Hand-over note after the visit to the chip-packaging plant

They carry lead-frame magazines and cleaning baskets between machines by hand. They want a self-driving vehicle with a six-axis collaborative arm and a gripper that fetches, carries and delivers both. We expect to sell 60 a year.

**Carriers.** Their sizes are fixed, and we supply one of each.
- Magazine: 260 x 150 x 100 mm, open ends, 4 mm middle divider.
- Basket: 260 x 170 x 238 mm, 19 mm wall holes.
- One of each rides along. The deck must bear 300 N.

**Handling**
- Payload is 4 kg at the arm's flange, gripper included. The flange follows ISO 9409-1-50-4-M6, for their other tools.
- The gripper closes with 100 N and must not drop a carrier when power fails.
- At the machines, carriers are gripped 750 to 1,000 mm above the floor, up to 350 mm beyond the vehicle's side.
- Nothing may be bolted to floor or machines, and machine positions vary by about a centimetre.

**Driving**
- Aisles are 1.4 m wide. It must turn round in them and pull up sideways to a machine.
- With the arm folded, 1,200 x 800 mm at most. Empty mass 250 kg at most, for the raised floor.
- At least 0.8 m/s. The floor is uneven by up to 10 mm under one wheel.
- Their chargers are 48 V. It must run 6 hours at a mean 350 W.
- People share the aisles, so it must stop for them from any side. Staff must be able to push a dead vehicle away.

**Surroundings.** Clean and dry, no compressed air. No grease near open carriers and no loose cables along the arm. The battery must come out from one long side.

**Cost.** Aim for a works cost of 30,000 euros. We build special machines, with our own sheet-metal and machine shop. There is no money for moulds or dies, and two fitters do the assembly.

**Design reasoning**

**What the aisle and the carriers ask**

The hard cases are:
- the arm stretched level with 4 kg on its flange;
- a sideways stop with the whole deck load on one side;
- a 10 mm dip under one wheel.

I limit sideways acceleration to 0.2 g.

**Moving sideways without tipping**

1. *Wheels.* Two driven wheels with castors can't move sideways. Four steered drives can, but need eight motors. Four mecanum wheels need four, so I take those, 152 mm across and rated for 150 kg each. At 720°/s they give 2 x π x 0.152 = 0.96 m/s. Rated torque gives 4 x 14 / 0.076 = 737 N of thrust; 0.2 g on 250 kg asks 490 N.

2. *Uneven floor.* On four rigid wheels one would hang free over a dip, and springs would let the arm sway. So the pair under the arm is fixed, and the other pair sits on an axle that rocks ±1.5°. Over the 504 mm track that is 13 mm.

3. *Width.* Carriers set end to end would allow a body about 400 mm wide. Its track would be about 264 mm, and by my estimate the inner wheel would lift at 0.17 g. Side by side they fit a 640 mm body, where it lifts at about 0.32 g unladen.

4. *Layout.* The cabinet is 1,000 x 640 mm. The arm stands 275 mm behind the middle and the deck covers the other end. Both nests lie about 605 mm from the arm's axis. The 24 kg battery lies low behind the wide door.

**An arm to suit the cost aim**

5. *Build or buy.* A complete bought arm would eat most of 30,000 euros. I build it from two joint sizes, three of each, around bought strain-wave reducers and frameless motors. That makes 180 a year of each size, enough to pay for casting patterns.

6. *Link lengths.* They are 429 and 411.5 mm. With the pick-up point at 1,000 mm the wrist stands 491 mm above the shoulder, which leaves √(840.5² − 491²) = 682 mm outward. With the wrist's offsets (106 along, 122 aside) that is 797 mm from the arm's axis. The brief needs 320 + 350 = 670 mm.

7. *Axes.* Masses are estimates.

| Axis | Needs | Has, rated / peak |
|---|---|---|
| Shoulder | 9.81 x (7.85 x 0.214 + 4.01 x 0.626 + 3.40 x 0.889 + 5.07 x 0.95) = 118 Nm | 140 / 217 Nm |
| Elbow | 9.81 x (4.01 x 0.197 + 3.40 x 0.46 + 5.07 x 0.521) = 49 Nm | 140 / 217 Nm |
| Base | no weight, only acceleration | 140 / 217 Nm |
| Wrists, tool held level | 9.81 x (2 x 0.23 + 2 x 0.46 + 2.7 x 0.12) = 17 Nm | 24 / 54 Nm |

The large motor gives 1.65 x 121 x 0.75 = 150 Nm at the joint, so the reducer sets the rating. A size 32 reducer is 142 mm across and would need a 152 mm barrel. The high-torque size 25 is 110 mm and fits a 120 mm one. Its crossed-roller bearing carries the next link.

8. *Brake.* A sprung pin drops into a star wheel when power goes. The wheel sits in a friction clutch that slips, in a large joint, at 2.3 x 121 = 278 Nm. That is above the drive's peak and below the reducer's momentary limit of 395 Nm, so a stop at speed is spent in the clutch.

9. *Cables and grease.* Two power wires and a bus cable run through cable tubes of 14 mm and 10 mm bore from board to board. Only the gripper's short lead lies outside. Lip seals and O-rings shut the grease in.

10. *Links.* Every joint, tube and casting meets in the same spigot and socket, held by ten M4 or eight M3 countersunk screws under a sprung band. At 278 Nm each M4 takes 278 / (10 x 0.048) = 580 N.

**Holding a carrier when the power fails**

11. *Grip.* Friction pads need steady force, and suction needs air. Instead, three 10 mm pins on each jaw enter the basket's holes or reach under the magazine's top, so the load hangs on metal. One gearmotor drives both jaws through a pinion and two racks: 1.8 / (2 x 0.009) = 100 N a jaw.

12. *Jaws.* They are 3 mm 5052 sheet. At 100 N the leg flexes 100 x 153³ / (3 x 70,000 x 270) = 6.3 mm, and the bend above it adds more. The 26 mm stroke goes about 8 mm past the magazine's end, so little is spare.

13. *Finding the port.* A wrist camera corrects the parking error. The safety scanners' data also steer the vehicle, so nothing is fixed to the building.

**A cabinet that opens on one side**

14. *Frame.* A folded-sheet body would lose its stiffness to the two doors. I weld 30 x 30 x 2.5 mm S235 tube on a 5 mm chassis plate and hang 1.5 mm DC01 skins on it. The arm's 14 mm plate is faced after welding, as welding warps it.

15. *Deck.* It is 35 mm acetal, routed with two nests 6 mm deep and 0.5 mm of play a side. A sensor in each nest reports its carrier.

16. *Supply.* The battery gives 48 x 50 / 350 = 6.9 h. It feeds a fuse, an isolator and two contactors. Two 270° scanners at opposite corners look out through a slit above the skirt. A small 24 V buffer battery can release the wheel brakes when the main one is flat.

**Making it without moulds or dies**

- Joint housings and elbow: A356, sand cast, with stock on the machined faces.
- Foot, arm tubes, motor cases, flanges, end module: 6061, turned. Rotor shafts: 42CrMo4, turned, journals ground.
- Caps, trim rings, bands, camera pod: PA12, printed in powder. This suits 180 a year and the cost aim.
- Skins, doors, cover, tray: laser cut, then rolled or bent where needed. Long edges are brushed, as they don't fit the tumbler.
- Bearing blocks and gripper bridge: 6061, milled.
- Bought: reducers, motors, bearings, seals, wheels, battery, drives, controllers, scanners, camera, hinges, latches.

**Two fitters' order of work**

1. Weld the frame, face the arm's pad, drill for rivet nuts, coat, set the nuts.
2. Build four wheel drives; bolt two to the chassis and two into the rocking axle.
3. Fit wheels, scanners, charging contacts and skirt.
4. Fit the wired backplate, then battery on its tray, then controllers.
5. Fit skins, doors, cover and deck.
6. Build each joint on the bench, setting its clutch with shims and a torque gauge.
7. Join the arm from the foot outward, plugging cables on the way; then caps and bands.
8. Fit camera and gripper; test every stop.

For service the battery slides out 220 mm to a stop; with the two stop screws out, tray and battery come free. A joint's board comes out after its cap, cable retainer and output encoder ring. The gripper comes off with four screws and one plug.

**Check against the brief**

- 60 a year: met; no piece needs a permanent mould or die, only the castings need patterns.
- Both carriers, 300 N on deck: met by the slab, (300 x 219 / 4) / (150 x 29² / 6) = 0.8 MPa where acetal bears about 60; the worst wheel carries about 118 of 150 kg, an estimate to be tested. With all the load in one nest the inner wheel just unloads at 0.2 g; the rocker's stops then hold the vehicle. That leaves the wheel no margin, so sideways acceleration and braking must be set lower for such a load, by a sum on the weighed masses.
- 4 kg payload: met on estimated masses. The shoulder needs 118 of 140 Nm with the tool down, and an estimated 129 with gripper and carrier swung outward; this must be reckoned again with weighed pieces before release. The gripper takes 2 kg of the payload, so the buyer must say whether a full carrier stays within the other 2. Reducer ratings are to be confirmed on ordering.
- Flange standard: met, 63 mm across with four M6 on 50 mm, a 31.5 mm recess and a 6 mm dowel.
- 100 N grip: met at rated torque, and the 120 N that the tool board allows leaves 20 N for friction. Jaw flex is open: the bend's share must be added to the 6.3 mm, and if the stroke doesn't cover both, the jaws need thicker sheet. Holding without power: met by the pins, while the motor's brake keeps the jaws shut.
- Pick-up range: met, 797 mm against 670.
- Centimetre errors, nothing bolted down: to be tested.
- 1,200 x 800 mm: met, about 1,070 x 720 with the hand pendant hung up.
- Turning in 1.4 m: met, about 1.23 m.
- Sideways approach: met, 737 N of thrust against 490.
- 250 kg: budget 200 kg, sum of pieces about 217 kg; to be weighed.
- 0.8 m/s: met, 0.96. 10 mm unevenness: met, 13.
- 48 V, 6 h: met by a new battery, 6.9 h; aged below 87.5% of its capacity it falls short, so its maker must state when that comes.
- Stopping for people, pushing when dead: to be tested.
- No air, no loose cables along the arm: met. Grease: to be tested at the joints' seals; missed at the gripper's linear guides, which run in grease and lie above the carriers. Ball guides with a dry lubricant film must take their place before release; whether these bear a jaw's tilting load of 120 x 0.16 = 19 Nm, at the 120 N to which the tool board limits a jaw, has to be worked out, and they cost more. The model still has the greased guides.
- Battery from one side: met, a 304 mm tray between door posts 389 mm apart.
- 30,000 euros: not costed; the parts list must be priced before release. The own arm, two joint sizes and printed covers serve it.

design.py (build123d, millimetres) builds the pieces and their assembly, and ends with product, the parts list, where each made piece names the folder of its shop programs. Its other words: bodies: what moves as one, the first standing still; joins: how the copies of a body hold; joints: a tree, each at 0 in the pose drawn; stops: copies that meet at the end of a range; couples: gears, screws, belts and cables; rolls: how it runs on the floor; cables: drawn only; order: each copy with the way it comes from, and how far; show: about six seconds of the product at work; along: threaded on before the wire is fixed; carries: the load of its use; yearly: how many are made in a year; spec: the ratings, loads, sizes and flows of such a product; drives: what moves each axis; tools: tool points with their payload. Part 1 of 5:

FILE: design.py
"""Mobile manipulator: an omnidirectional vehicle with a six-axis collaborative arm, a carrier gripper and two carriers."""

from collections import defaultdict
from math import acos, asin, atan2, cos, degrees, hypot, pi, radians, sin, sqrt, tan
from types import SimpleNamespace as Sizes
from typing import NamedTuple

from build123d import *


# ---------------------------------------------------------------- general sizes
EDGE = 0.4  # lead-in on turned edges
EDGE_BREAK = 0.3  # cut edges of sheet that a hand meets are tumbled, or brushed to this radius; they are drawn square
SLIP = 0.04  # play of a pilot, off the shaft
CLOSE = 0.01  # least play of a finish-turned pilot, H7/g6, that centres a rotor in its reducer
SOCKET_PLAY = 0.1  # of a spigot, which its countersunk screws centre
BOND = 0.06  # play of a bonded seat
PRINT_PLAY = 0.3  # play of a printed seat, which the adhesive fills
TIGHT = 0.06  # interference of a pressed bush
SNUG = 0.03  # interference of a steel collar on a hollow shaft
LASER_PLAY = 0.2  # play of a laser-cut ring on its shaft
K5 = 0.01  # interference of a bearing on its shaft
FLAT_PLAY = 0.3  # across the milled flats in a wave generator, off the shaft: the ground round alone centres it, and retaining compound fills the rest
PITCH = {3: 0.5, 4: 0.7, 5: 0.8, 6: 1.0, 8: 1.25, 10: 1.5, 12: 1.0}  # M12 is the fine sensor thread
CLEAR = {3: 3.4, 4: 4.5, 5: 5.5, 6: 6.6, 8: 9.0, 10: 11.0}
SINK = 2.24  # ISO 10642 head, in diameters
PCB = 1.6

# ---------------------------------------------------------------- arm
POSE = Sizes(base=2, shoulder=-17, elbow=72, wrist1=33, wrist2=92, flange=-1)  # from the arm stretched straight up
ARM_X = -275
UPPER_ARM, FOREARM, FOREARM_STEP = 429, 411.5, 55

# A joint's z runs along its axis toward the cap, x along its branch; the origin is where the two cross.
# What lies under the caps, and the sockets under the bands
LARGE = Sizes(
    name="Large", barrel=120, wall=5, face=75, top=72, crown=9, rim=33, cap_rim=43, branch=71, neck=108,
    socket=96, spigot=11, hollow=85, screw=4, socket_screws=10,
    reducer=110, spline=86, flex=62, web=7, spline_w=11, race_w=18, brim_w=3, flange_w=7, fixed_pcd=102, output_pcd=77,
    fixed_screw=35, output_screw=25, seal=2.0, pilot=92, ledge=14,
    case=88, nose=46, stator=76, air_gap=50, stack=28, coil=4, floor_drop=5, case_top=7, plate_top=15, plate_pcd=82, plate_screw=14,
    bearing=(25, 37, 7), boss=44, snap=(38.2, 33.6, 1.5), nose_seal=(25, 32, 4), tube_seal=(17, 30, 5), shaft_bore=18.5, rotor_seat=28.5, flats=22 - FLAT_PLAY,
    cam_ring=(26.7, 23.2, 1.2), cord=1.5, cord_groove=(2, 1.15), spline_ring=65, brim_ring=90,
    star=52, clutch=36, pressure_t=1.5, spring=(31, 4), clip=(22.9, 1.2), encoder=36, spacer=20,
    tube_bearing=(17, 26, 5), tube_bore=14, board=100, board_flat=45, lead_r=31, lead_hole=6, lane=50, loop=25, beside=3.1,
    wire_d=3, bus_d=3, phase_d=2, phase_pitch=5.08,
    ratio=120, rated=140, peak=217, speed=180)
SMALL = Sizes(
    name="Small", barrel=90, wall=4.5, face=52, top=64, crown=7, rim=24, cap_rim=33, branch=54, neck=80,
    socket=68, spigot=9, hollow=60, screw=3, socket_screws=8,
    reducer=80, spline=60, flex=43, web=5, spline_w=8, race_w=15, brim_w=3, flange_w=4, fixed_pcd=74, output_pcd=54,
    fixed_screw=30, output_screw=20, seal=1.5, pilot=66, ledge=13,
    case=62, nose=32, stator=50, air_gap=30, stack=14, coil=3, floor_drop=1, case_top=7, plate_top=13, plate_pcd=56, plate_screw=12,
    bearing=(17, 26, 5), boss=31, snap=(27, 23.4, 1.2), nose_seal=(17, 23, 3), tube_seal=(12, 22, 4), shaft_bore=13, rotor_seat=19.5, flats=15 - FLAT_PLAY,
    cam_ring=(18.7, 15.2, 1.2), cord=1, cord_groove=(1.4, 0.75), spline_ring=45, brim_ring=63,
    star=32, clutch=23, pressure_t=1, spring=(21, 2.7), clip=(15.2, 1), encoder=24, spacer=18,
    tube_bearing=(12, 21, 5), tube_bore=10, board=72, board_flat=33, lead_r=21, lead_hole=5, lane=36.3, loop=19, beside=2.4,
    wire_d=2, bus_d=2.5, phase_d=1.6, phase_pitch=3,
    ratio=100, rated=24, peak=54, speed=225)
RIM_SLANT, CAP_SLANT = 22, 17  # the two faces of the silver trim ring
SHELL, BAND = 2.5, 1.5
FIXED_SCREWS, OUTPUT_SCREWS = 12, 16  # SHG-25 and SHF-17
STAR_TEETH, STAR_TOOTH, STAR_T, LINING_T, SHIM = 6, (4, 6), 2, 0.8, 0.5
SHOULDER, RACE_SEAL, GROOVE_PLAY, GROOVE_LAND = 2, 3, 0.1, 1.5
TUBE_GUIDE = Sizes(gap=0.5, roof=2, dip=4)  # the bush that stands still in the cable tube's rear end
PILOT_H, WAVE_WASHER, TOP_SPACER, RETAINER_T, SET_SCREW_L = 2, 1.2, 12, 3, 4
POST_ANGLE, PLATE_SCREW_ANGLE, BRAKE_ANGLE, LEAD_ANGLE, LOOP_ANGLE, HEAD_ANGLE, SET_ANGLE = 60, 30, 105, 240, 120, 180, 215
PLUG_APART, XT30_PITCH, VH_PITCH, HEADER_PIN = 12, 5, 3.96, 8
SOLENOID = Sizes(l=13.5, w=10, ear=8.5, ear_at=4.5, ear_t=2, pin=4, stroke=4)
READ_HEAD = (4, 6, 2.5)
DOWEL = Sizes(d=2, length=6)

for j in (LARGE, SMALL):  # the stack, from the output face to the cap
    j.seat = j.neck - 2  # under the gap band
    j.mouth = j.reducer + 0.4
    j.spline_z = -j.face + j.web
    j.tube_z = 1.5 - j.face
    j.race_z = j.spline_z + j.spline_w
    j.brim_z = j.race_z + 1 + j.race_w
    j.flange_z = j.brim_z + j.brim_w
    j.ledge_z = j.flange_z + j.flange_w
    j.floor_z = j.ledge_z - j.floor_drop
    j.front_z = j.floor_z - j.bearing[2]
    j.stack_z = j.floor_z + 1 + j.coil
    j.nose_z = j.front_z - WAVE_WASHER - 1.5 - j.nose_seal[2]
    j.rear_z = j.plate_top - SHOULDER - j.bearing[2]
    j.shaft_z = j.spline_z + 1.2 + j.tube_seal[2]
    j.cam_z = j.shaft_z + GROOVE_LAND + j.cam_ring[2]
    j.hub_z = j.nose_z - 2
    j.star_z = j.plate_top + (SOLENOID.w - STAR_T) / 2
    j.clutch_z = j.star_z - LINING_T - EDGE  # the shaft steps down inside the collar, below all that the spring presses
    j.pressure_z = j.star_z + STAR_T + LINING_T
    j.clip_z = j.pressure_z + j.pressure_t + j.spring[1] + SHIM
    j.board_z = j.plate_top + j.spacer
    j.shaft_top = j.board_z - READ_HEAD[2] - 0.5
    j.retainer_z = j.board_z + PCB + TOP_SPACER
    j.tube_top = j.retainer_z + j.tube_bearing[2]
    j.roof_z = j.tube_top + TUBE_GUIDE.gap + TUBE_GUIDE.roof
    j.guide = j.tube_bore - 2 * TUBE_GUIDE.gap
    j.loop_z = j.tube_top + j.loop / 2 + 0.5
    j.shaft_end = j.bearing[0] - 1
    j.journal = j.bearing[0] + K5
    j.groove = (j.mouth - 1.7 * j.seal, -j.face + 2.2, -j.face + 2.2 + 1.35 * j.seal)  # root, from, to
    j.head_r = j.encoder / 2 - 2.2

FOOT = Sizes(d=180, rim=6, shoulder=126, h=70, pcd=156, seat=10, scallop=11, room=124, room_h=45, dowel_r=78)
ELBOW = Sizes(face=66, wall=6, sections=7)
UPPER_WAIST, FORE_WAIST = 84, 70
UPPER_BORE, UPPER_TAPER = 76, (55, 110)
UPPER_TUBE = UPPER_ARM - 2 * LARGE.branch
FORE_TUBE = FOREARM - ELBOW.face - SMALL.branch

# End module and gripper: z = 0 at the face that each is fixed by, the tool lies toward -z
END = Sizes(h=44, floor=38, room=64, bore=16, pilot=26, pcd=36, screws=6, dowel=4, board=58, board_pcd=48, spacer=8, button_z=-20, button_angle=-85,
            button=12, camera_z=-19, camera_hole=10, lead_r=25, lead_hole=6, lead_angle=105, ring=76, ring_h=13)
TOOL_PORT = Sizes(angle=135, z=-20, thread=12, inside=12, collar=(16, 3), outside=8, plug=(15, 26), stub=(10, 18))  # M12 to IEC 61076-2-101
TOOL = Sizes(face=61, d=63, t=9, neck=44, pcd=50, recess=31.5, recess_h=6, dowel=6)  # ISO 9409-1-50-4-M6
POD = Sizes(angle=35, r=75, d=60, top=3, bottom=-116, crown=20, neck=50, saddle=3, wrap=54, screw_angle=44, screw_z=(-16, -36), boss_r=23)
ADAPTER = Sizes(d=63, h=67, bore=27.5, spigot=4, foot=35, recess=2.2, lead_z=-14, lead_hole=8, slot=5)
BRIDGE = Sizes(w=120, l=300, t=12, web=5, corner=4, channel=(36.2, 288), cross=(68, 18), sight=64, relief=(30, 46), relief_y=53, pocket_w=30, pocket_r=4)
SLIDE = Sizes(x=40, y=112.5, rail=(9, 65, 6.5), pitch=20, block=(20, 40), h=10, holes=(15, 16))  # MGN9H
JAW = Sizes(t=3, inner=146, reach=104, drop=228, pin_z=238, pin_pitch=54, pin_d=10, pin_l=12, stroke=26)
GEAR = Sizes(module=1, teeth=18, w=9, rack_l=152, rack_end=140, rack_back=18, rack_x=14, rack_screws=(112, 132), backlash=0.1)
GRIP_MOTOR = Sizes(d=26, l=72, pilot=10, pcd=19, shaft=6, flat=2.5, outlet=(4.4, 16))
BRIDGE_Z = -ADAPTER.h
WEB_Z = BRIDGE_Z - BRIDGE.web
JAW_Z = WEB_Z - SLIDE.h
BLOCK_Y = SLIDE.y + JAW.stroke / 2
GEAR_R = GEAR.module * GEAR.teeth / 2

# ---------------------------------------------------------------- vehicle
WIDTH, STRAIGHT, CORNER, BOW_ANGLE, LAND = 640, 440, 40, 8, 3
BOW = (WIDTH / 2 - CORNER + CORNER * sin(radians(BOW_ANGLE)) - LAND * cos(radians(BOW_ANGLE))) / sin(radians(BOW_ANGLE))
NOSE = STRAIGHT + CORNER * cos(radians(BOW_ANGLE)) + LAND * sin(radians(BOW_ANGLE)) + BOW * (1 - cos(radians(BOW_ANGLE)))
SKIRT_Z, CHASSIS_TOP, SKIN_Z, SKIN_TOP, TOP, DECK_TOP = 30, 125, 150, 660, 715, 750
SKIN, SKIRT_T, TOP_T, CHASSIS_T, FLOOR_T, SEAM = 1.5, 2, 2, 5, 2.5, 1
CHASSIS_Z = CHASSIS_TOP - CHASSIS_T
SEAMS = (-213, 189, 223, 429)  # edges of the two doors
SKIN_SCREW_Z, SIDE_SCREW_Z, SEAM_SCREW = (170, 420, 620), (230, 620), 7
SKIRT_SCREW_X, SKIRT_SCREW_Z = 240, (60, 90)
COVER_SCREW_X, COVER_SCREW_Y, BAND_SCREW_Z = (-178, -145), 190, 672
COVER_INSET = -2  # the cover clears the welded frame by 2 a side

TUBE, TUBE_WALL, TUBE_R = 30, 2.5, 3
FRAME_Z, FRAME_TOP = 156, TOP - TOP_T
FLOOR_Z = FRAME_Z + TUBE
FLOOR_TOP = FLOOR_Z + FLOOR_T
RAIL_Y = WIDTH / 2 - SKIN - TUBE / 2
INNER_Y = RAIL_Y - TUBE / 2
END_X, MULLION_X = STRAIGHT - TUBE / 2, (SEAMS[1] + SEAMS[2]) / 2
CROSS_X = (-END_X, 2 * ARM_X + END_X, MULLION_X, END_X)
POST_L, PILLAR_Y = FRAME_TOP - TUBE - FLOOR_Z, 120
RIVET_NUT = {4: (6, 11), 5: (7, 12)}  # hole and length, for the tubes' thin walls
PRESS_NUT = {4: (5.4, 7.9), 5: (6.4, 8.7)}  # hole and body, for sheet
STAY = Sizes(y=175, w=24, t=4, leg=72)
ARM_PLATE = Sizes(l=CROSS_X[1] - CROSS_X[0] - TUBE, w=260, t=14, stock=15, hole=50, pad=FOOT.d, gap=2, clamps=(220, 230))  # its pad stands through the cover
KEEPER = Sizes(l=27, t=3, flat=20, ramp=16, angle=15)
LUG = Sizes(w=50, t=5)  # the middle ones back the skirt's seams

WHEEL = Sizes(d=152, x=300, y=252, w=64, rollers=8, roller_d=34, roller_l=52, pin=8, plate=3, rim=137, hub=64, web=14, bore=24, pcd=47.5)
WELL = Sizes(y=254, w=80)  # the opening in the chassis plate, with room to draw the wheel off its spigot
AXLE_Z = WHEEL.d / 2
BLOCK = Sizes(w=90, inner=184, outer=212, below=36, lip=46, top_x=33, side_z=20, motor_pcd=70)
HUB_BEARING = (25, 52, 20.6)  # 3205-2RS
GEARBOX = Sizes(side=60, l=70, pilot=5, shaft=14, shaft_l=30, key=5, motor_l=104, plug_y=50)
SHAFT = Sizes(flange=60, flange_t=6, shoulder=31, spigot=6, clip=(23.9, 1.2))
ROCKER = Sizes(t=10, low=28, high=32, ear=(158, 174), swing=1.5, pin=12, bush=16, collar=1.5, hanger=8, play=0.5)
SCANNER = Sizes(x=420, y=-275, side=80, h=58, head=60, head_top=148, holes=66)  # they look past the wheels' outer faces
CONTACT = Sizes(z=75, l=110, h=40, t=12, pitch=50, screws=92, pad=(30, 20), stud=8)
BLOCK_MIDDLE = (BLOCK.inner + BLOCK.outer) / 2
PILLARS = {  # under each lower cross tube; they stand on the fixed bearing blocks and beside the rocker's hangers
    CROSS_X[0]: (-PILLAR_Y, PILLAR_Y), -WHEEL.x: (-BLOCK_MIDDLE, BLOCK_MIDDLE), CROSS_X[1]: (-PILLAR_Y, PILLAR_Y),
    CROSS_X[2]: (-PILLAR_Y, 0, PILLAR_Y), CROSS_X[3]: (-PILLAR_Y, 0, PILLAR_Y)}
MOTOR_SLOT, RISER_X, END_HOLE_X, CABLE_HOLE = (40, 140), -178, 388, 36
WINDOW = Sizes(x=40, size=(260, 380), r=40)  # lightens the chassis plate

BATTERY = Sizes(x=20, y=-40, w=280, l=380, h=200, ear=20, pitch=240, stud=12, plug=(64, 60, 26), plug_y=-150, poles=24)
TRAY = Sizes(t=2.5, w=296, l=470, side=25, guide=(20, 12), play=1, lock=230, lock_slot=8, travel=220, stop_z=14, slot=10, home=(120, 16, 5))
BACKPLATE = Sizes(t=6, z=(405, 675), screw_z=(425, 655))
UPPER_ROW, LOWER_ROW, EAR = 605, 470, 10
UNITS = {  # on the backplate: width, height, depth, and the places along x
    "Wheel drive": (50, 100, 60, UPPER_ROW, (-165, -110, -55, 0)), "Converter 24 V": (60, 100, 60, UPPER_ROW, (62,)),
    "Converter 12 V": (50, 100, 60, UPPER_ROW, (125,)), "Braking resistor": (26, 100, 40, UPPER_ROW, (175,)),
    "Main fuse": (76, 80, 40, LOWER_ROW, (-162,)), "Contactor": (40, 60, 60, LOWER_ROW, (-98, -52)), "Safety controller": (66, 100, 60, LOWER_ROW, (155,))}
FLOOR_UNITS = {  # on the floor: x, y and z size, and the place
    "Arm controller": (170, 360, 290, (-322, 0)), "Charge relay": (70, 44, 50, (-60, 245)),
    "Computer": (150, 150, 70, (315, -180)), "Radio": (90, 110, 35, (315, 160)),
    "Buffer battery": (110, 56, 110, (-320, 247)), "Release relay": (70, 44, 60, (70, 245))}
POWER_BOARD = Sizes(x=46, l=130, w=100, holes=(120, 90), spacer=8)
FAN = Sizes(x=315, z=(320, 540), side=92, t=25, holes=82.5, slot=6, slot_pitch=11)

DECK = Sizes(x=95, inset=3, corner=12, edge=5, nest=6, play=0.5, lead_in=3, relief=8, relief_in=2, screws=((450, 255), (MULLION_X, 220)), bore=10, floor=22)
MAGAZINE = Sizes(x=290, y=-224, l=260, w=150, h=100, t=2, divider=4, hole=13, pitch=(24, 19), back=1.5)
BASKET = Sizes(x=292, y=202, l=260, w=170, tier=118, t=0.8, hole=19, pitch=27, row=26, window=(130, 96), pad=(24, 44, 2), lift=90)

HINGE = Sizes(h=60, leaf=19, t=2, knuckle=8, screw=(11, 20), z=((502, 288), (569, 222)))
DOOR_FLANGE = 14
DOOR_SWING = 160  # a few degrees short of where a door meets its neighbour's fittings
LATCH = Sizes(x=(-138, 377), z=522, w=42, h=84, cut=(30, 56), studs=(0, 70), cam=42, cam_t=3, square=8, play=0.5)
DIAL = Sizes(x=(52, 140), z=597, bezel=64, cut=52, counter=34)
DISPLAY = Sizes(x=-305, z=577, w=145, h=100, cut=(114, 86), screws=(132, 86), glass=(86, 30), keys=(52, 20), key=(26, 13), small_key=(14, 10))
RATING_PLATE = Sizes(x=-332, z=476, w=100, h=62, t=0.5)
LEGEND = Sizes(z=640, w=36, h=10, t=0.5)  # the plates above the display and the dials
PANEL_PART = Sizes(thread=22, hole=22.3, depth=26, nut=28)  # IEC 60947-5-1
HOOK = Sizes(t=2.5, w=48, drop=34, out=38, lip=16, screws=(5, -11))
STUD_L = 8
LAMP_Z, STOP_AT, SOCKET_AT, PENDANT_ANGLE, PENDANT_Z = 622, (222, 585), (228, 496), 42, 590  # the pendant hangs on the corner, and leaves a palm room at the stop button
SERVICE = Sizes(z=590, pitch=90, body=60, knob=(14, 56, 22), studs=24, release_z=520, lever=(8, 28, 24))  # isolator, reset button, charging socket and brake release at the arm's end
ANTENNA = Sizes(x=365, z=430, d=50, h=15)
STICK = Sizes(x=-275, y=170, l=150, w=52, h=22, lift=24, base=(130, 66), post=60, corner=18, rim=8, play=0.3, screws=104, lead_x=-385, lead_hole=12)


# ---------------------------------------------------------------- features that many pieces share
LOW = (Align.CENTER, Align.CENTER, Align.MIN)
HIGH = (Align.CENTER, Align.CENTER, Align.MAX)
FLIP = Rot(180, 0, 0)
UP, DOWN = (0, 0, 1), (0, 0, -1)


class Holes(NamedTuple):
    """Like holes. Each mouth's z points out of the metal; a tapped hole's d is its thread."""
    what: str
    mouths: list
    d: float
    depth: float
    kind: str = "drill"  # or "tap", "ream"
    through: bool = True
    sink: float = 0


class Turned(NamedTuple):
    """A round piece: (diameter, z) along its outside and its bore with z rising, and grooves as (root, from, to)."""
    outside: list
    inside: list = []
    grooves: list = []
    waist: float = 0  # the outside's longest stretch sweeps in to this diameter
    recesses: list = []  # grooves in the bore


def polar(r, angle):
    return r * cos(radians(angle)), r * sin(radians(angle))


def ring(pcd, count, z=0, start=0, down=False):
    return [Pos(*polar(pcd / 2, start + 360 * k / count), z) * (FLIP if down else Pos()) for k in range(count)]


def radial(d, z, angles):
    return [Rot(0, 0, a) * Pos(d / 2, 0, z) * Rot(0, 90, 0) for a in angles]


def grid(w, l, z=0, down=False):
    return [Pos(x, y, z) * (FLIP if down else Pos()) for x in sorted({-w / 2, w / 2}) for y in sorted({-l / 2, l / 2})]


def frame(origin, x_dir, z_dir):
    return Location(Plane(origin, x_dir, z_dir))


def steps(z, *lengths, bore=False, edge=EDGE):
    """Diameters in a row from z on, each as (diameter, where it ends), with a lead-in on every free edge."""
    way, points = (-1 if bore else 1), []
    for k, (d, end) in enumerate(lengths):
        free = [other is None or way * (d - other[0]) > 2 * edge + 0.1 for other in ((None, *lengths)[k], (*lengths, None)[k + 1])]
        points += [(d - way * 2 * edge, z), (d, z + edge)] if free[0] else [(d, z)]
        points += [(d, end - edge), (d - way * 2 * edge, end)] if free[1] else [(d, end)]
        z = end
    return points


def waist_at(shape):
    """Index of the point at which a waisted outside begins to sweep in."""
    return max(range(len(shape.outside) - 1), key=lambda k: shape.outside[k + 1][1] - shape.outside[k][1])


def half_section(shape):
    outside = [(d / 2, z) for d, z in shape.outside]
    inside = [(d / 2, z) for d, z in shape.inside] or [(0, outside[0][1]), (0, outside[-1][1])]
    k = waist_at(shape)
    with BuildSketch(Plane.XZ) as section:
        with BuildLine():
            if shape.waist:
                Polyline(*outside[k + 1:], *inside[::-1], *outside[:k + 1])
                ThreePointArc(outside[k], (shape.waist / 2, (outside[k][1] + outside[k + 1][1]) / 2), outside[k + 1])
            else:
                Polyline(*outside, *inside[::-1], close=True)
        make_face()
        for root, z0, z1 in shape.grooves:
            with Locations((root / 2, z0)):
                Rectangle(10, z1 - z0, align=Align.MIN, mode=Mode.SUBTRACT)
        for root, z0, z1 in shape.recesses:
            with Locations((0, z0)):
                Rectangle(root / 2, z1 - z0, align=Align.MIN, mode=Mode.SUBTRACT)
    return section.sketch


def annulus(outside, inside, z0, z1):
    return half_section(Turned([(outside, z0), (outside, z1)], [(inside, z0), (inside, z1)] if inside else []))


def core_depth(holes):
    """A blind tapped hole is drilled three pitches deeper than its thread."""
    return holes.depth + 3 * PITCH[holes.d]


def drill(*groups):
    """Cuts groups of holes in the piece that is being built."""
    for holes in groups:
        with Locations(*[mouth * Pos(0, 0, 1) for mouth in holes.mouths]):
            Cylinder(holes.d / 2, holes.depth + 1, align=HIGH, mode=Mode.SUBTRACT)
            if holes.kind == "tap" and not holes.through:
                Cylinder((holes.d - PITCH[holes.d]) / 2, core_depth(holes) + 1, align=HIGH, mode=Mode.SUBTRACT)
        if holes.sink:
            with Locations(*[mouth * Pos(0, 0, 0.2) for mouth in holes.mouths]):
                Cone(holes.d / 2 - 0.1, holes.sink / 2 + 0.2, (holes.sink - holes.d) / 2 + 0.3, align=HIGH, mode=Mode.SUBTRACT)


def threads(*groups):
    """The tapped holes of a bought unit, as the product lists them."""
    return [{"male": False, "d": h.d, "pitch": PITCH[h.d], "from": list(m.position), "to": list((m * Pos(0, 0, -h.depth)).position)}
            for h in groups for m in h.mouths]


def folded(plane, points, t):
    """Section of sheet t thick whose middle runs through the points, bent at an inside radius of t."""
    line = [Vector(p) for p in points]
    ways = [(b - a).normalized() for a, b in zip(line, line[1:])]
    lefts = [Vector(-w.Y, w.X) for w in ways]
    mitres = [lefts[0], *((a + b) / (1 + a.dot(b)) for a, b in zip(lefts, lefts[1:])), lefts[-1]]
    with BuildSketch(plane) as section:
        with BuildLine():
            Polyline(*[p + m * t / 2 for p, m in zip(line, mitres)], *[p - m * t / 2 for p, m in zip(line, mitres)][::-1], close=True)
        make_face()
        for p, m, a, b in zip(line[1:], mitres[1:], ways, ways[1:]):
            inward = 1 if a.cross(b).Z > 0 else -1
            for side, radius in ((inward, t), (-inward, 2 * t)):
                fillet(section.vertices().sort_by_distance(p + m * side * t / 2)[0], radius)
    return section.sketch


# ---------------------------------------------------------------- arm: the socket that joins every module, tube and link
def socket_angles(j):
    return [360 * (k + 0.5) / j.socket_screws for k in range(j.socket_screws)]


def socket_holes(j, at=Pos()):
    """Round a socket whose mouth lies at z = 0 and faces +z."""
    return [Holes("socket screws", [at * m for m in radial(j.seat, 0.2 - j.spigot / 2, socket_angles(j))], CLEAR[j.screw],
                  (j.seat - j.socket) / 2 + 1, sink=SINK * j.screw + 0.4),
            Holes("clocking dowel", [at * Pos((j.seat + j.socket) / 4, 0, 0)], DOWEL.d, DOWEL.length / 2 + 0.5, "ream", False)]


def spigot_holes(j, at=Pos()):
    """Round a spigot whose shoulder lies at z = 0 and which points to -z."""
    return [Holes("spigot threads", [at * m for m in radial(j.socket - SOCKET_PLAY, 0.2 - j.spigot / 2, socket_angles(j))], j.screw,
                  (j.socket - j.hollow) / 2 + 0.5, "tap"),
            Holes("dowel hole", [at * Pos((j.seat + j.socket) / 4, 0, 0) * FLIP], DOWEL.d + 0.1, DOWEL.length / 2, through=False)]


def socket_bore(j, top=0):
    return [(j.socket, top - j.spigot - 0.5), (j.socket, top - EDGE), (j.socket + 2 * EDGE, top)]


def cut_socket(j, at):
    """Bores a socket and turns the seat of its band."""
    with BuildPart() as chips:
        revolve(half_section(Turned(socket_bore(j) + [(j.socket + 2 * EDGE, 1)])), Axis.Z)
        revolve(annulus(j.neck + 10, j.seat, -j.spigot, 1), Axis.Z)
    add(chips.part.moved(at), mode=Mode.SUBTRACT)


def make_gap_band(j):
    """Split band that is sprung over a socket's screws."""
    with BuildPart() as band:
        revolve(annulus(j.seat + 0.1 + 2 * BAND, j.seat + 0.1, -j.spigot + 0.1, -0.4), Axis.Z)
        with Locations((j.seat / 2, 0, 0)):
            Box(10, 0.8, 3 * j.spigot, mode=Mode.SUBTRACT)
    return band.part


# ---------------------------------------------------------------- arm: joint module
def slanted(z, angle):
    return Plane((0, 0, z), (cos(radians(angle)), 0, sin(radians(angle))), (-sin(radians(angle)), 0, cos(radians(angle))))


def branch_socket(j):
    return Pos(j.branch, 0, 0) * Rot(0, 90, 0)


def housing_blank(j, stock=0):
    """Barrel and flared branch, solid; stock lies on the three faces that are machined."""
    flare = j.branch - j.spigot
    with BuildPart() as blank:
        with Locations((0, 0, 1 - j.face - stock)):
            Cylinder(j.barrel / 2, j.face + j.top + 2 * stock, align=LOW)
        with BuildSketch():  # the branch
            with BuildLine():
                Polyline((0, j.barrel / 2 - 0.8), (0, 0), (j.branch + stock, 0), (j.branch + stock, j.neck / 2), (flare, j.neck / 2))
                TangentArc((flare, j.neck / 2), (0, j.barrel / 2 - 0.8), tangent=(-1, 0))
            make_face()
        revolve(axis=Axis.X)
        split(bisect_by=slanted(j.rim, RIM_SLANT).offset(stock), keep=Keep.BOTTOM)
    return blank.part


def housing_room(j, stock=0, reach=0):
    """What the core leaves hollow: the barrel with its ledge, and the cable passage into the branch."""
    top, inner = j.ledge_z + j.ledge, j.barrel - 2 * j.wall
    with BuildPart() as room:
        corner = dict.fromkeys([(j.mouth - 2 * stock, j.ledge_z - 2 * stock), (j.mouth - 4 * stock, j.ledge_z - stock)])  # the core's is broken
        revolve(half_section(Turned([(j.mouth - 2 * stock, -j.face - reach), *corner,
                                     (j.pilot - 2 * stock, j.ledge_z - stock), (j.pilot - 2 * stock, top), (inner - 5, top + 1), (inner, top + 4), (inner, j.top + reach)])), Axis.Z)
        with BuildSketch(Plane.YZ) as passage:
            Circle(j.hollow / 2)
            with Locations((0, top - 0.5)):
                Rectangle(j.barrel, j.barrel, align=(Align.CENTER, Align.MAX), mode=Mode.SUBTRACT)
            fillet(passage.vertices().group_by(Axis.Y)[0], 5)
        extrude(amount=j.branch + reach)
    return room.part


def fixed_ring(j, z, down=True):
    return ring(j.fixed_pcd, FIXED_SCREWS, z, 180 / FIXED_SCREWS, down)


def housing_holes(j):
    engaged = j.fixed_screw - j.race_w - j.brim_w - j.flange_w
    return [Holes("cartridge threads", fixed_ring(j, j.ledge_z), j.screw, engaged + 1.5, "tap", False), *socket_holes(j, branch_socket(j))]


def make_housing(j):
    with BuildPart() as housing:
        add(housing_blank(j))
        add(housing_room(j), mode=Mode.SUBTRACT)
        with Locations((0, 0, 1 - j.face)):
            Cone(j.mouth / 2 + 0.8, j.mouth / 2 - 0.2, 1, align=LOW, mode=Mode.SUBTRACT)  # lead-in for the seal
        cut_socket(j, branch_socket(j))
        drill(*housing_holes(j))
    return housing.part


def make_trim_ring(j):
    """Silver wedge between housing and cap, with a lip in each."""
    # its lips and the sockets' bands keep dust out
    inner, rim, cap_rim = j.barrel - 2 * j.wall - 4, slanted(j.rim, RIM_SLANT), slanted(j.cap_rim, CAP_SLANT)
    with BuildPart() as trim:
        for d, below, above in ((j.barrel, rim, cap_rim), (inner + 3.2, rim.offset(-2.5), cap_rim), (j.barrel - 2 * SHELL - 1.4, rim, cap_rim.offset(2))):
            with BuildPart():
                Cylinder(d / 2, 3 * j.top)
                split(bisect_by=below, keep=Keep.TOP)
                split(bisect_by=above, keep=Keep.BOTTOM)
        Cylinder(inner / 2, 3 * j.top, mode=Mode.SUBTRACT)
    return trim.part


def cap_section(j, wall=0):
    r, top, taper = j.barrel / 2 - wall, j.top - wall, j.top - j.crown - 8
    with BuildSketch(Plane.XZ) as section:
        Polygon((0, 0), (r, 0), (r, taper), (r - 1.5, top), (0, top), align=None)
        fillet(section.vertices().group_by(Axis.Y)[-1].sort_by(Axis.X)[-1], j.crown - wall)
    return section.sketch


def posts(j, z):
    return ring(j.plate_pcd, 3, z, POST_ANGLE)


def make_cap(j):
    seat = j.retainer_z + RETAINER_T
    with BuildPart() as cap:
        revolve(cap_section(j), Axis.Z)
        revolve(cap_section(j, SHELL), Axis.Z, mode=Mode.SUBTRACT)
        split(bisect_by=slanted(j.cap_rim, CAP_SLANT), keep=Keep.TOP)
        with Locations(*posts(j, seat)):
            Cylinder(4.6, j.top - seat - 1, align=LOW)
        face = j.barrel - 2 * j.crown - 5
        revolve(annulus(face, face - 2.4, j.top - 0.6, j.top), Axis.Z, mode=Mode.SUBTRACT)  # line round the cap's face
        drill(Holes("counterbores", posts(j, j.top), 6.2, j.top - seat - 2), Holes("cap screws", posts(j, seat + 2), CLEAR[3], 2))
    return cap.part


def cord_groove(j, bore, z0):
    """Section of the groove for an O-ring of that bore: squeezed by a quarter, the ring fills three quarters of it."""
    width, depth = j.cord_groove
    return annulus(bore + 2 * width, bore, z0, z0 + depth)


def output_flange(j):
    tube, rim_top = j.tube_bearing[0], j.spline_z + PILOT_H
    return Turned(steps(-j.face - j.spigot, (j.socket - SOCKET_PLAY, -j.face), (j.reducer - 0.4, rim_top)),
                  steps(-j.face - j.spigot, (j.hollow, -j.face), (j.tube_bore, j.tube_z), (tube + BOND, j.spline_z), (j.spline + SLIP, rim_top), bore=True), [j.groove])


def output_ring(j, z, down=True):
    return ring(j.output_pcd, OUTPUT_SCREWS, z, 180 / OUTPUT_SCREWS, down)


def output_flange_holes(j):
    return [Holes("output screws", output_ring(j, -j.face), CLEAR[j.screw], j.web), *spigot_holes(j, Pos(0, 0, -j.face))]


def make_output_flange(j):
    with BuildPart() as flange:
        revolve(half_section(output_flange(j)), Axis.Z)
        revolve(cord_groove(j, j.spline_ring, j.spline_z - j.cord_groove[1]), Axis.Z, mode=Mode.SUBTRACT)  # seals on the circular spline, inside the screws
        drill(*output_flange_holes(j))
    return flange.part


def cable_tube(j):
    return Turned(steps(j.tube_z, (j.tube_bearing[0] + K5, j.tube_top), edge=0.3), steps(j.tube_z, (j.tube_bore, j.tube_top), bore=True, edge=0.3))


def make_cable_tube(j):
    with BuildPart() as tube:
        revolve(half_section(cable_tube(j)), Axis.Z)
    return tube.part


def motor_case(j):
    """Its nose holds the shaft seal, and above that the wave washer and the floating bearing."""
    _, seal, seal_w = j.nose_seal
    return Turned(steps(j.nose_z, (j.nose, j.flange_z - PILOT_H), (j.spline - CLOSE, j.flange_z), (j.reducer - 0.4, j.ledge_z), (j.pilot - SLIP, j.ledge_z + 4), (j.case, j.case_top)),
                  steps(j.nose_z, (seal, j.nose_z + seal_w), (seal - 3, j.front_z - WAVE_WASHER), (j.bearing[1], j.floor_z), (j.stator - 3, j.stack_z), (j.stator, j.case_top), bore=True))


def plate_ring(j, z):
    return ring(j.plate_pcd, 3, z, PLATE_SCREW_ANGLE)


def motor_case_holes(j):
    return [Holes("cartridge screws", fixed_ring(j, j.flange_z), CLEAR[j.screw], j.flange_w),
            Holes("end plate threads", plate_ring(j, j.case_top), 3, 7, "tap", False)]


def make_motor_case(j):
    with BuildPart() as case:
        revolve(half_section(motor_case(j)), Axis.Z)
        revolve(cord_groove(j, j.brim_ring, j.flange_z), Axis.Z, mode=Mode.SUBTRACT)  # seals on the flexspline's brim, inside the screws
        drill(*motor_case_holes(j))
    return case.part


def end_plate(j):
    """Holds the fixed bearing between a shoulder and a snap ring, which take the wave generator's thrust both ways."""
    root, _, ring_t = j.snap
    low = j.rear_z - ring_t - 1.5
    return Turned(steps(low, (j.boss, j.case_top - PILOT_H), (j.stator - CLOSE, j.case_top), (j.case, j.plate_top)),
                  steps(low, (j.bearing[1], j.plate_top - SHOULDER), (j.bearing[1] - 5, j.plate_top), bore=True),
                  recesses=[(root, j.rear_z - ring_t - GROOVE_PLAY, j.rear_z)])


def brake_place(j):
    return Rot(0, 0, BRAKE_ANGLE) * Pos(j.star / 2 + 1.5, 0, j.plate_top)


def solenoid_ears(z=0):
    return [Pos(SOLENOID.ear_at, 0, 0) * m for m in grid(0, 2 * SOLENOID.ear, z)]


def end_plate_holes(j):
    t = j.plate_top - j.case_top
    return [Holes("plate screws", plate_ring(j, j.plate_top), CLEAR[3], t), Holes("spacer threads", posts(j, j.plate_top), 3, t, "tap"),
            Holes("solenoid threads", [brake_place(j) * m for m in solenoid_ears()], 3, t + PILOT_H, "tap"),
            Holes("motor lead", ring(2 * j.lead_r, 1, j.plate_top, LEAD_ANGLE), j.lead_hole, t + PILOT_H)]


def make_end_plate(j):
    with BuildPart() as plate:
        revolve(half_section(end_plate(j)), Axis.Z)
        drill(*end_plate_holes(j))
    return plate.part


def rotor_shaft(j):
    (root, clip_t), (_, cam_root, ring_t) = j.clip, j.cam_ring
    return Turned(steps(j.shaft_z, (j.shaft_end + K5, j.hub_z), (j.journal, j.floor_z), (j.rotor_seat, j.stack_z - 3), (j.rotor_seat + 3.5, j.stack_z - 1),
                        (j.rotor_seat, j.rear_z), (j.journal, j.clutch_z), (j.shaft_end, j.shaft_top), edge=0.2),
                  steps(j.shaft_z, (j.shaft_bore, j.shaft_top), bore=True, edge=0.3),
                  [(cam_root, j.cam_z - ring_t, j.cam_z + GROOVE_PLAY), (root, j.clip_z - GROOVE_PLAY, j.clip_z + clip_t)])


def shaft_flats(j):
    """From and to of the two pairs of flats, which drive the wave generator and the clutch's pressure washer."""
    return [(j.shaft_z, j.hub_z), (j.clutch_z, j.shaft_top)]


def make_rotor_shaft(j):
    with BuildPart() as shaft:
        revolve(half_section(rotor_shaft(j)), Axis.Z)
        for z0, z1 in shaft_flats(j):
            with Locations(*grid(j.flats + 4, 0, z0)):
                Box(4, j.shaft_end, z1 - z0, align=LOW, mode=Mode.SUBTRACT)
    return shaft.part


def flatted_bore(j, z, round_play, flat_play):
    with BuildSketch(Plane.XY.offset(z)) as bore:
        Circle((j.shaft_end + round_play) / 2)
        Rectangle(j.flats + flat_play, 2 * j.shaft_end, mode=Mode.INTERSECT)
    return bore.sketch


# The star wheel is sprung between two linings and slips at 2.3 N m (small: 0.6), or 280 N m (60) at the joint:
# more than the load that it holds, less than the reducer's momentary limit. A stop at speed is spent there, not in the pin.
# The shim is chosen with a torque gauge. The spring is pressed by 3.5 (2.5), so 0.4 of wear costs 11 % (16 %) of the torque
def make_star_wheel(j):
    """The brake pin drops between its teeth when the power is off; their square flanks can't push it back."""
    height, width = STAR_TOOTH
    with BuildPart() as star:
        with BuildSketch(Plane.XY.offset(j.star_z)):
            Circle(j.star / 2 - height)
            with PolarLocations(j.star / 2 - height, STAR_TEETH, BRAKE_ANGLE + 180 / STAR_TEETH):
                Rectangle(2 * height, width)
            Circle(j.star / 2, mode=Mode.INTERSECT)
            Circle((j.shaft_end + LASER_PLAY) / 2, mode=Mode.SUBTRACT)
        extrude(amount=STAR_T)
    return star.part


def clutch_collar(j):
    """Stands on the fixed bearing's inner ring; its flange carries the lower lining."""
    low, top = j.plate_top - SHOULDER, j.star_z - LINING_T
    return Turned(steps(low, (j.rotor_seat, j.plate_top + 0.7), (j.clutch, top), edge=0.3), steps(low, (j.journal - SNUG, top), bore=True, edge=0.3))


def make_clutch_collar(j):
    with BuildPart() as collar:
        revolve(half_section(clutch_collar(j)), Axis.Z)
    return collar.part


def make_lining(j):
    with BuildPart() as lining:
        with BuildSketch():
            Circle(j.clutch / 2)
            Circle((j.shaft_end + LASER_PLAY) / 2, mode=Mode.SUBTRACT)
        extrude(amount=LINING_T)
    return lining.part


def make_pressure_washer(j):
    with BuildPart() as washer:
        with BuildSketch():
            Circle(j.clutch / 2)
        extrude(amount=j.pressure_t)
        extrude(flatted_bore(j, 0, LASER_PLAY, LASER_PLAY), j.pressure_t, mode=Mode.SUBTRACT)
    return washer.part


def make_clutch_spring(j):
    with BuildPart() as spring:  # pressed down to about half its free height, and drawn as the ring that it fills
        revolve(annulus(j.spring[0], j.shaft_end + 0.4, 0, j.spring[1]), Axis.Z)
    return spring.part


def make_clutch_shim(j):
    with BuildPart() as shim:
        revolve(annulus(j.spring[0] + 1, j.shaft_end + 0.1, 0, SHIM), Axis.Z)
    return shim.part


def make_retainer(j):
    """Carries the cable tube's rear bearing, which is bonded in while it sits on the tube, and the bush that keeps the wires off the tube's rim."""
    # the ties that hold the cables to its arms are left out
    outside = j.tube_bearing[1]
    with BuildPart() as retainer:
        with BuildSketch(Plane.XY.offset(j.retainer_z)):
            with PolarLocations(j.plate_pcd / 4, 3, POST_ANGLE):
                SlotCenterToCenter(j.plate_pcd / 2, 8)
        extrude(amount=RETAINER_T)
        revolve(annulus(outside + 4.5, 0, j.retainer_z, j.roof_z), Axis.Z)
        revolve(half_section(Turned(steps(j.retainer_z, (outside + PRINT_PLAY, j.tube_top), (outside - 3, j.tube_top + TUBE_GUIDE.gap), (j.guide, j.roof_z),
                                          bore=True, edge=0.2))), Axis.Z, mode=Mode.SUBTRACT)
        drill(Holes("cap screws", posts(j, j.retainer_z + RETAINER_T), CLEAR[3], RETAINER_T))
    return retainer.part


def make_driver_board(j):
    with BuildPart() as board:
        with BuildSketch():
            Circle(j.board / 2)
            with Locations((j.board_flat, 0)):  # the cables pass here
                Rectangle(j.board, j.board, align=(Align.MIN, Align.CENTER), mode=Mode.SUBTRACT)
            Circle(j.tube_bearing[0] / 2 + 0.8, mode=Mode.SUBTRACT)
        extrude(amount=PCB)
        drill(Holes("spacers", posts(j, PCB), 3.2, PCB))
    return board.part


# Bought parts of a joint: hat-type strain wave unit (SHG-25 and SHF-17 pattern), frameless motor, brake, encoders
# The unit comes with O-rings between its own rings; those are left out
def race_line(j, d, z0, z1):
    middle = j.race_z + 0.5 + j.race_w / 2
    return [(d, z0), (d, middle - 3), (d + 6, middle), (d, middle + 3), (d, z1)]


def race_seal(j):
    return j.spline, j.spline + 2 * RACE_SEAL, RACE_SEAL


def make_outer_race(j):
    with BuildPart() as race:
        revolve(half_section(Turned(steps(j.race_z + 1, (j.reducer, j.brim_z)), race_line(j, j.spline + 0.1, j.race_z + 1, j.brim_z))), Axis.Z)
        revolve(annulus(race_seal(j)[1], 0, j.race_z + 1, j.race_z + 1 + RACE_SEAL), Axis.Z, mode=Mode.SUBTRACT)
        drill(Holes("screws", fixed_ring(j, j.race_z + 1), CLEAR[j.screw], j.race_w))
    return race.part


def inner_race_holes(j):
    return Holes("output threads", output_ring(j, j.race_z), j.screw, 9, "tap", False)


def make_inner_race(j):
    with BuildPart() as race:
        revolve(half_section(Turned(race_line(j, j.spline, j.race_z, j.brim_z - 1), [(j.flex + 3, j.race_z), (j.flex + 3, j.brim_z - 1)])), Axis.Z)
        drill(inner_race_holes(j))
    return race.part


def make_circular_spline(j):
    with BuildPart() as spline:
        revolve(annulus(j.spline, j.flex + 0.2, j.spline_z, j.race_z), Axis.Z)
        drill(Holes("screws", output_ring(j, j.spline_z), CLEAR[j.screw], j.spline_w))
    return spline.part


def make_flexspline(j):
    with BuildPart() as hat:
        revolve(annulus(j.flex, j.flex - 1.2, j.spline_z + 1, j.brim_z + 0.6), Axis.Z)
        revolve(annulus(j.reducer, j.flex - 1.2, j.brim_z, j.brim_z + 0.6), Axis.Z)
        revolve(annulus(j.reducer, j.spline, j.brim_z, j.flange_z), Axis.Z)
        drill(Holes("screws", fixed_ring(j, j.brim_z), CLEAR[j.screw], j.brim_w))
    return hat.part


def make_wave_generator(j):
    """Elliptical cam in its thin ball bearing, with the seat of the seal that runs on the cable tube.
    Behind that seal a snap ring holds it against the shaft's shoulder."""
    with BuildPart() as cam:  # the splines' teeth are left smooth
        with BuildSketch(Plane.XY.offset(j.spline_z + 1)):
            Ellipse(j.flex / 2 - 0.7, j.flex / 2 - 1.1)
        extrude(amount=j.spline_w - 1)
        revolve(annulus(j.shaft_end + 12, 0, j.race_z, j.hub_z), Axis.Z)
        revolve(annulus(j.flex - 6, j.flex - 12, j.spline_z + 1, j.spline_z + 2.5), Axis.Z, mode=Mode.SUBTRACT)
        revolve(annulus(j.tube_seal[1], 0, j.spline_z + 1, j.spline_z + 1 + j.tube_seal[2]), Axis.Z, mode=Mode.SUBTRACT)
        revolve(annulus(j.tube_seal[1] - 1.5, 0, j.spline_z + 1, j.cam_z), Axis.Z, mode=Mode.SUBTRACT)  # room to spread the ring
        extrude(flatted_bore(j, j.spline_z, 0, FLAT_PLAY), j.hub_z - j.spline_z, mode=Mode.SUBTRACT)
    return cam.part


def make_stator(j):
    with BuildPart() as stator:
        revolve(annulus(j.stator - BOND, j.air_gap, j.stack_z, j.stack_z + j.stack), Axis.Z)
        with BuildSketch(Plane.XY.offset(j.stack_z - j.coil)):
            with PolarLocations((j.stator + j.air_gap) / 4 - 0.5, 12, LEAD_ANGLE):
                RectangleRounded((j.stator - j.air_gap) / 2 - 4, j.air_gap / 4.2, 2)
        extrude(amount=j.stack + 2 * j.coil)
    return stator.part


def make_rotor(j):
    d, low, top = j.air_gap - 1, j.stack_z - 1, j.stack_z + j.stack + 1
    with BuildPart() as rotor:
        revolve(half_section(Turned([(d, low), (d, top)], steps(low, (j.rotor_seat + BOND, top), bore=True))), Axis.Z)
        with Locations((0, 0, low)), PolarLocations(j.air_gap / 2, 10):  # gaps between the magnets
            Box(4, 1.2, j.stack + 2, align=LOW, mode=Mode.SUBTRACT)
    return rotor.part


def make_wave_washer(j):
    with BuildPart() as washer:  # pressed down from 2.2 free, and drawn as the flat ring that it fills
        revolve(annulus(j.bearing[1] - 0.4, j.bearing[1] - 4.6, 0, WAVE_WASHER), Axis.Z)
    return washer.part


def make_motor_encoder(j):
    with BuildPart() as encoder:
        revolve(annulus(j.encoder, j.shaft_end + BOND, j.clip_z + j.clip[1], j.shaft_top), Axis.Z)
    return encoder.part


def encoder_hub_holes(j):
    return Holes("set screw", radial(j.tube_bearing[0] + K5 + 2 * SET_SCREW_L, j.retainer_z - 3.5, [SET_ANGLE]), 3, SET_SCREW_L + 0.5, "tap")


def make_output_encoder(j):
    """Held on the cable tube by a set screw, so that it comes off before the board."""
    tube, z = j.tube_bearing[0], j.board_z + PCB + READ_HEAD[2] + 0.5
    with BuildPart() as encoder:
        for d, top in ((j.encoder, z + 3), (tube + K5 + 2 * SET_SCREW_L, j.retainer_z - 1), (tube + 2.4, j.retainer_z)):
            revolve(annulus(d, tube + SLIP, z, top), Axis.Z)
        drill(encoder_hub_holes(j))
    return encoder.part


def make_read_head():
    with BuildPart() as head:
        Box(*READ_HEAD, align=LOW)
    return head.part


def make_solenoid():
    with BuildPart() as solenoid:
        Box(SOLENOID.l, SOLENOID.w, SOLENOID.w, align=(Align.MIN, Align.CENTER, Align.MIN))
        with BuildSketch(), Locations((SOLENOID.ear_at, 0)):
            SlotCenterToCenter(2 * SOLENOID.ear, 6.5, rotation=90)
        extrude(amount=SOLENOID.ear_t)
        drill(Holes("screws", solenoid_ears(SOLENOID.ear_t), CLEAR[3], SOLENOID.ear_t),
              Holes("plunger", [Pos(0, 0, SOLENOID.w / 2) * Rot(0, -90, 0)], SOLENOID.pin + 0.05, SOLENOID.l - 2))
    return solenoid.part


def make_brake_pin():
    """The solenoid's sprung plunger, drawn pulled back, as it is while the arm is powered."""
    with BuildPart() as pin:
        with BuildSketch(Plane.YZ.offset(-1)), Locations((0, SOLENOID.w / 2)):
            Circle(SOLENOID.pin / 2)
        extrude(amount=SOLENOID.l - 1)
    return pin.part

def make_cable_bush(hole, length=5, mouth=0):
    bore = steps(-1, (hole - 1.4, length), bore=True, edge=0.2)
    with BuildPart() as liner:  # drawn without the ribs that grip the hole
        revolve(half_section(Turned(steps(-1, (hole + 3, 0), (hole, length), edge=0.2), [(hole - 1.4, -1), *bore[2:]] if mouth else bore)), Axis.Z)
        if mouth:
            fillet(liner.edges().filter_by(GeomType.CIRCLE).group_by(Axis.Z)[0].sort_by(SortBy.RADIUS)[0], mouth)
    return liner.part


def make_guide_bush(j):
    """Reaches from the retainer into the cable tube without touching it; the wires bend over its round mouth."""
    return make_cable_bush(j.guide, j.roof_z - j.tube_top + TUBE_GUIDE.dip, mouth=1)


def make_seal(j):
    """Thin split lip that only keeps dust out of the joint's gap; the grease is held further in."""
    root, z0, z1 = j.groove
    with BuildPart() as seal:
        revolve(half_section(Turned([(root + 0.8, z0), (j.mouth, z1 - 0.6), (j.mouth, z1)], [(root, z0), (root, z0 + 0.8), (j.mouth - 0.4, z1)])), Axis.Z)
        with Locations((root / 2, 0, z0)):
            Box(10, 0.3, 10, mode=Mode.SUBTRACT)
    return seal.part


def make_lip_seal(size):
    """Rotary shaft seal; its open side, toward the grease, lies at z = 0."""
    lip, r, width, wall = size[0] / 2 - 0.1, size[1] / 2, size[2], 0.8
    with BuildPart() as seal:
        with BuildSketch(Plane.XZ):
            Polygon((r - wall, 0), (r, 0), (r, width), (lip + 0.6, width), (lip, wall), (lip + 0.6, wall / 2), (lip + 1.2, width - wall), (r - wall, width - wall), align=None)
        revolve(axis=Axis.Z)
    return seal.part


# ---------------------------------------------------------------- arm: foot and links
def foot():
    j, cone_top = LARGE, FOOT.h - LARGE.spigot
    return Turned([(FOOT.d - 2, 0), (FOOT.d, 1), (FOOT.d, FOOT.rim), (FOOT.shoulder, cone_top), (j.seat, cone_top), (j.seat, FOOT.h)],
                  [(FOOT.room, 0), (j.hollow, FOOT.room_h), (j.hollow, cone_top - 0.5), *socket_bore(j, FOOT.h)])


def foot_bolts(z):
    return ring(FOOT.pcd, 4, z, 45)


def foot_dowels(z, down=False):
    return ring(2 * FOOT.dowel_r, 2, z, 0, down)


def foot_holes():
    return [Holes("foot bolts", foot_bolts(FOOT.seat), CLEAR[10], FOOT.seat), Holes("dowels", foot_dowels(0, True), 6.1, 7, through=False),
            *socket_holes(LARGE, Pos(0, 0, FOOT.h))]


def make_foot():
    with BuildPart() as piece:
        revolve(half_section(foot()), Axis.Z)
        with BuildSketch(Plane.XY.offset(FOOT.seat)), PolarLocations(FOOT.pcd / 2 + FOOT.scallop, 4, 45):
            SlotCenterToCenter(2 * FOOT.scallop, 2 * FOOT.scallop)
        extrude(amount=FOOT.h, mode=Mode.SUBTRACT)
        drill(*foot_holes())
    return piece.part


def link_outside(j, length):
    return steps(-j.spigot, (j.socket - SOCKET_PLAY, 0), (j.neck, length), (j.socket - SOCKET_PLAY, length + j.spigot))


def link_holes(j, length):
    return spigot_holes(j) + spigot_holes(j, Pos(0, 0, length) * FLIP)


def upper_tube():
    j = LARGE
    half = [(j.hollow + 2 * EDGE, -j.spigot), (j.hollow, EDGE - j.spigot), (j.hollow, UPPER_TAPER[0]), (UPPER_BORE, UPPER_TAPER[1])]
    return Turned(link_outside(j, UPPER_TUBE), half + [(d, UPPER_TUBE - z) for d, z in half[::-1]], waist=UPPER_WAIST)


def make_upper_tube():
    with BuildPart() as tube:
        revolve(half_section(upper_tube()), Axis.Z)
        drill(*link_holes(LARGE, UPPER_TUBE))
    return tube.part


def fore_tube():
    j = SMALL
    return Turned(link_outside(j, FORE_TUBE), steps(-j.spigot, (j.hollow, FORE_TUBE + j.spigot), bore=True), waist=FORE_WAIST)


def make_fore_tube():
    with BuildPart() as tube:
        revolve(half_section(fore_tube()), Axis.Z)
        drill(*link_holes(SMALL, FORE_TUBE))
    return tube.part


ELBOW_SOCKET = frame((ELBOW.face, 0, -FOREARM_STEP), (0, 0, 1), (1, 0, 0))


def elbow_body(hollow=False, reach=0):
    """The quarter turn from the large socket to the small one, or the room in it; reach lengthens both ends."""
    pivot = Vector(ELBOW.face - SMALL.spigot - 1, 0, -LARGE.spigot - 1)
    ends = (LARGE.hollow, SMALL.hollow) if hollow else (LARGE.neck, SMALL.neck)
    with BuildPart() as body:
        for k in range(ELBOW.sections):
            turn = k * pi / 2 / (ELBOW.sections - 1)
            share = (1 - cos(2 * turn)) / 2
            arm = pivot.X + (FOREARM_STEP + pivot.Z - pivot.X) * share
            d = ends[0] + (ends[1] - ends[0]) * share + hollow * (LARGE.neck - LARGE.hollow - 2 * ELBOW.wall) * sin(2 * turn) ** 2 * 0.9
            with BuildSketch(Plane(pivot - Vector(cos(turn), 0, sin(turn)) * arm, (cos(turn), 0, sin(turn)), (sin(turn), 0, -cos(turn)))):
                Circle(d / 2)
        loft()
        for at, d, j in ((Pos(), ends[0], LARGE), (ELBOW_SOCKET, ends[1], SMALL)):
            with Locations(at * Pos(0, 0, reach)):
                Cylinder(d / 2, j.spigot + 1 + reach, align=HIGH)
    return body.part


def elbow_holes():
    return socket_holes(LARGE) + socket_holes(SMALL, ELBOW_SOCKET)


def make_elbow():
    with BuildPart() as elbow:
        add(elbow_body())
        add(elbow_body(hollow=True, reach=1), mode=Mode.SUBTRACT)
        cut_socket(LARGE, Pos())
        cut_socket(SMALL, ELBOW_SOCKET)
        drill(*elbow_holes())
    return elbow.part


# ---------------------------------------------------------------- arm: end module and camera
def end_module():
    j = SMALL
    return Turned(steps(-END.h, (j.neck, -j.spigot), (j.seat, 0))[:-2] + [(j.seat, 0)],
                  steps(-END.h, (END.pilot, -END.floor), (END.room, -j.spigot - 0.5), (j.socket, 0), bore=True))


def pod_screws(d):
    return [m for z in POD.screw_z for m in radial(d, z, (POD.angle - POD.screw_angle, POD.angle + POD.screw_angle))]


def button_place():
    return radial(SMALL.neck, END.button_z, [END.button_angle])[0]


def camera_lead_place():
    return radial(SMALL.neck, END.camera_z, [POD.angle])[0]


def tool_port_place():
    return radial(SMALL.neck, TOOL_PORT.z, [TOOL_PORT.angle])[0]


def end_dowel(z, down=False):
    return ring(END.pcd, 1, z, 180 / END.screws, down)


def end_module_holes():
    floor, wall = END.h - END.floor, (SMALL.neck - END.room) / 2 + 1.5
    return [Holes("flange screws", ring(END.pcd, END.screws, -END.h, 0, True), CLEAR[4], floor),
            Holes("flange dowel", end_dowel(-END.h, True), END.dowel + 0.1, floor),
            Holes("spacer threads", ring(END.board_pcd, 3, -END.h, 45, True), 3, floor, "tap"),
            Holes("light ring lead", ring(2 * END.lead_r, 1, -END.h, END.lead_angle, True), END.lead_hole, floor),
            Holes("pod threads", pod_screws(SMALL.neck), 3, wall, "tap"), Holes("button", [button_place()], END.button, wall, "tap"),
            Holes("tool socket", [tool_port_place()], TOOL_PORT.thread, wall, "tap"), Holes("camera lead", [camera_lead_place()], END.camera_hole, wall), *socket_holes(SMALL)]


def make_end_module():
    with BuildPart() as body:
        revolve(half_section(end_module()), Axis.Z)
        drill(*end_module_holes())
    return body.part


def tool_flange():
    top = TOOL.face - END.h
    return Turned(steps(0, (TOOL.d, TOOL.t), (TOOL.neck, top), (END.pilot - SLIP, top + 3)), steps(0, (TOOL.recess, TOOL.recess_h), (END.bore, top + 3), bore=True))


def tool_ring(z, down=False):
    return ring(TOOL.pcd, 4, z, 0, down)


def tool_dowel(z, down=False):
    return ring(TOOL.pcd, 1, z, 45, down)


def tool_flange_holes():
    return [Holes("tool threads", tool_ring(0, True), 6, TOOL.t, "tap"), Holes("tool dowel", tool_dowel(0, True), TOOL.dowel, 6, "ream", False),
            Holes("module threads", ring(END.pcd, END.screws, TOOL.face - END.h), 4, 7.5, "tap", False),
            Holes("module dowel", end_dowel(TOOL.face - END.h), END.dowel, 5, "ream", False)]


def make_tool_flange():
    with BuildPart() as flange:
        revolve(half_section(tool_flange()), Axis.Z)
        drill(*tool_flange_holes())
    return flange.part


def make_light_ring():
    low, step = -END.h - END.ring_h, TOOL.t - TOOL.face
    with BuildPart() as light:
        revolve(half_section(Turned(steps(low, (END.ring, -END.h), edge=1), steps(low, (TOOL.d + 0.4, step), (TOOL.neck + 0.2, -END.h), bore=True))), Axis.Z)
    return light.part


def make_tool_board():
    with BuildPart() as board:
        with BuildSketch():
            Circle(END.board / 2)
        extrude(amount=PCB)
        drill(Holes("spacers", ring(END.board_pcd, 3, PCB, 45), 3.2, PCB))
    return board.part


def make_button():
    with BuildPart() as button:
        revolve(half_section(Turned(steps(-14, (END.button, 0), (15, 1.5), (10, 3)))), Axis.Z)
    return button.part


PORT_TOP = TOOL_PORT.collar[1] + TOOL_PORT.outside
PLUG_MIDDLE = TOOL_PORT.plug[1] - TOOL_PORT.plug[0] / 2


def port_thread(male, z0, z1):
    return {"male": male, "d": TOOL_PORT.thread, "pitch": PITCH[TOOL_PORT.thread], "from": [0, 0, z0], "to": [0, 0, z1]}


def make_tool_socket():
    with BuildPart() as socket:
        revolve(half_section(Turned(steps(-TOOL_PORT.inside, (TOOL_PORT.thread, 0), TOOL_PORT.collar, (TOOL_PORT.thread, PORT_TOP)))), Axis.Z)
    return socket.part


def make_tool_plug():
    """Angled plug on the gripper's lead, which leaves it along x."""
    with BuildPart() as plug:
        revolve(half_section(Turned(steps(TOOL_PORT.collar[1], TOOL_PORT.plug, edge=1))), Axis.Z)
        with BuildSketch(Plane.YZ), Locations((0, PLUG_MIDDLE)):
            Circle(TOOL_PORT.stub[0] / 2)
        extrude(amount=TOOL_PORT.stub[1])
        revolve(annulus(TOOL_PORT.thread, 0, 0, PORT_TOP + 1), Axis.Z, mode=Mode.SUBTRACT)
    return plug.part


def make_flange_plug():
    with BuildPart() as plug:  # drawn without the ribs that grip the hole
        revolve(half_section(Turned(steps(-1, (END.bore + 3, 0), (END.bore, 5), edge=0.2))), Axis.Z)
        revolve(annulus(END.bore - 2, 0, 0, 5), Axis.Z, mode=Mode.SUBTRACT)
    return plug.part


POD_PLACE = Rot(0, 0, POD.angle) * Pos(POD.r, 0, POD.bottom)


def make_camera_pod():
    height, r = POD.top - POD.bottom, SMALL.neck / 2
    z0, z1 = -END.h + 1, -SMALL.spigot - 1
    with BuildPart() as pod:
        with Locations(POD_PLACE):
            Cylinder(POD.d / 2, height, align=LOW)
        fillet(pod.edges().sort_by(Axis.Z)[-1], POD.crown)
        with BuildSketch(Plane.XY.offset(z0).rotated((0, 0, POD.angle))):  # neck and saddle
            Circle(r + POD.saddle)
            Polygon((0, 0), polar(3 * r, -POD.wrap), polar(3 * r, POD.wrap), align=None, mode=Mode.INTERSECT)
            Rectangle(POD.r, POD.neck, align=(Align.MIN, Align.CENTER))
            Circle(r, mode=Mode.SUBTRACT)
        extrude(amount=z1 - z0)
        with BuildSketch(Plane.XY.offset(POD.bottom).rotated((0, 0, POD.angle))):  # the flat back, below the neck
            Rectangle(POD.r, POD.neck - 8, align=(Align.MIN, Align.CENTER))
            Circle(r, mode=Mode.SUBTRACT)
        extrude(amount=z0 - POD.bottom)
        with BuildPart(mode=Mode.SUBTRACT) as room:
            with Locations(POD_PLACE):
                Cylinder(POD.d / 2 - SHELL, height - SHELL, align=LOW)
            fillet(room.edges().sort_by(Axis.Z)[-1], POD.crown - SHELL)
            with Locations(Rot(0, 0, POD.angle) * Pos(POD.r / 2, 0, (z0 + z1) / 2)):
                Box(POD.r, POD.neck - 16, z1 - z0 - 2 * SHELL)
            with Locations(*[POD_PLACE * m for m in grid(0, 2 * POD.boss_r + 3)]):  # bosses for the camera
                Box(8, 9, 14, align=LOW, mode=Mode.SUBTRACT)
        drill(Holes("pod screws", pod_screws(2 * (r + POD.saddle)), CLEAR[3], POD.saddle + 1),
              Holes("camera screws", [POD_PLACE * m for m in grid(0, 2 * POD.boss_r + 2, down=True)], 2.3, 10))
    return pod.part


def make_camera():
    with BuildPart() as camera:
        revolve(half_section(Turned(steps(-3, (POD.d - 2, 0), (32, 34)))), Axis.Z)  # ring light and lens
        with Locations((0, 0, 34)):
            Box(29, 29, 36, align=LOW)
        drill(Holes("lens", [Pos(0, 0, -3) * FLIP], 20, 2), Holes("screws", grid(0, 2 * POD.boss_r + 2), 3.2, 3))
    return camera.part


# ---------------------------------------------------------------- gripper
def adapter():
    return Turned(steps(-ADAPTER.h - 2, (ADAPTER.foot - SLIP, -ADAPTER.h), (ADAPTER.d, 0), (TOOL.recess - SLIP, ADAPTER.spigot)),
                  steps(-ADAPTER.h - 2, (ADAPTER.bore, ADAPTER.spigot), bore=True))


def adapter_holes():
    return [Holes("tool screws", tool_ring(0), CLEAR[6], ADAPTER.h), Holes("tool dowel", tool_dowel(0), TOOL.dowel + 0.1, 7, through=False),
            Holes("motor lead", radial(ADAPTER.d, ADAPTER.lead_z, [TOOL_PORT.angle]), ADAPTER.lead_hole, (ADAPTER.d - ADAPTER.bore) / 2 + 1)]
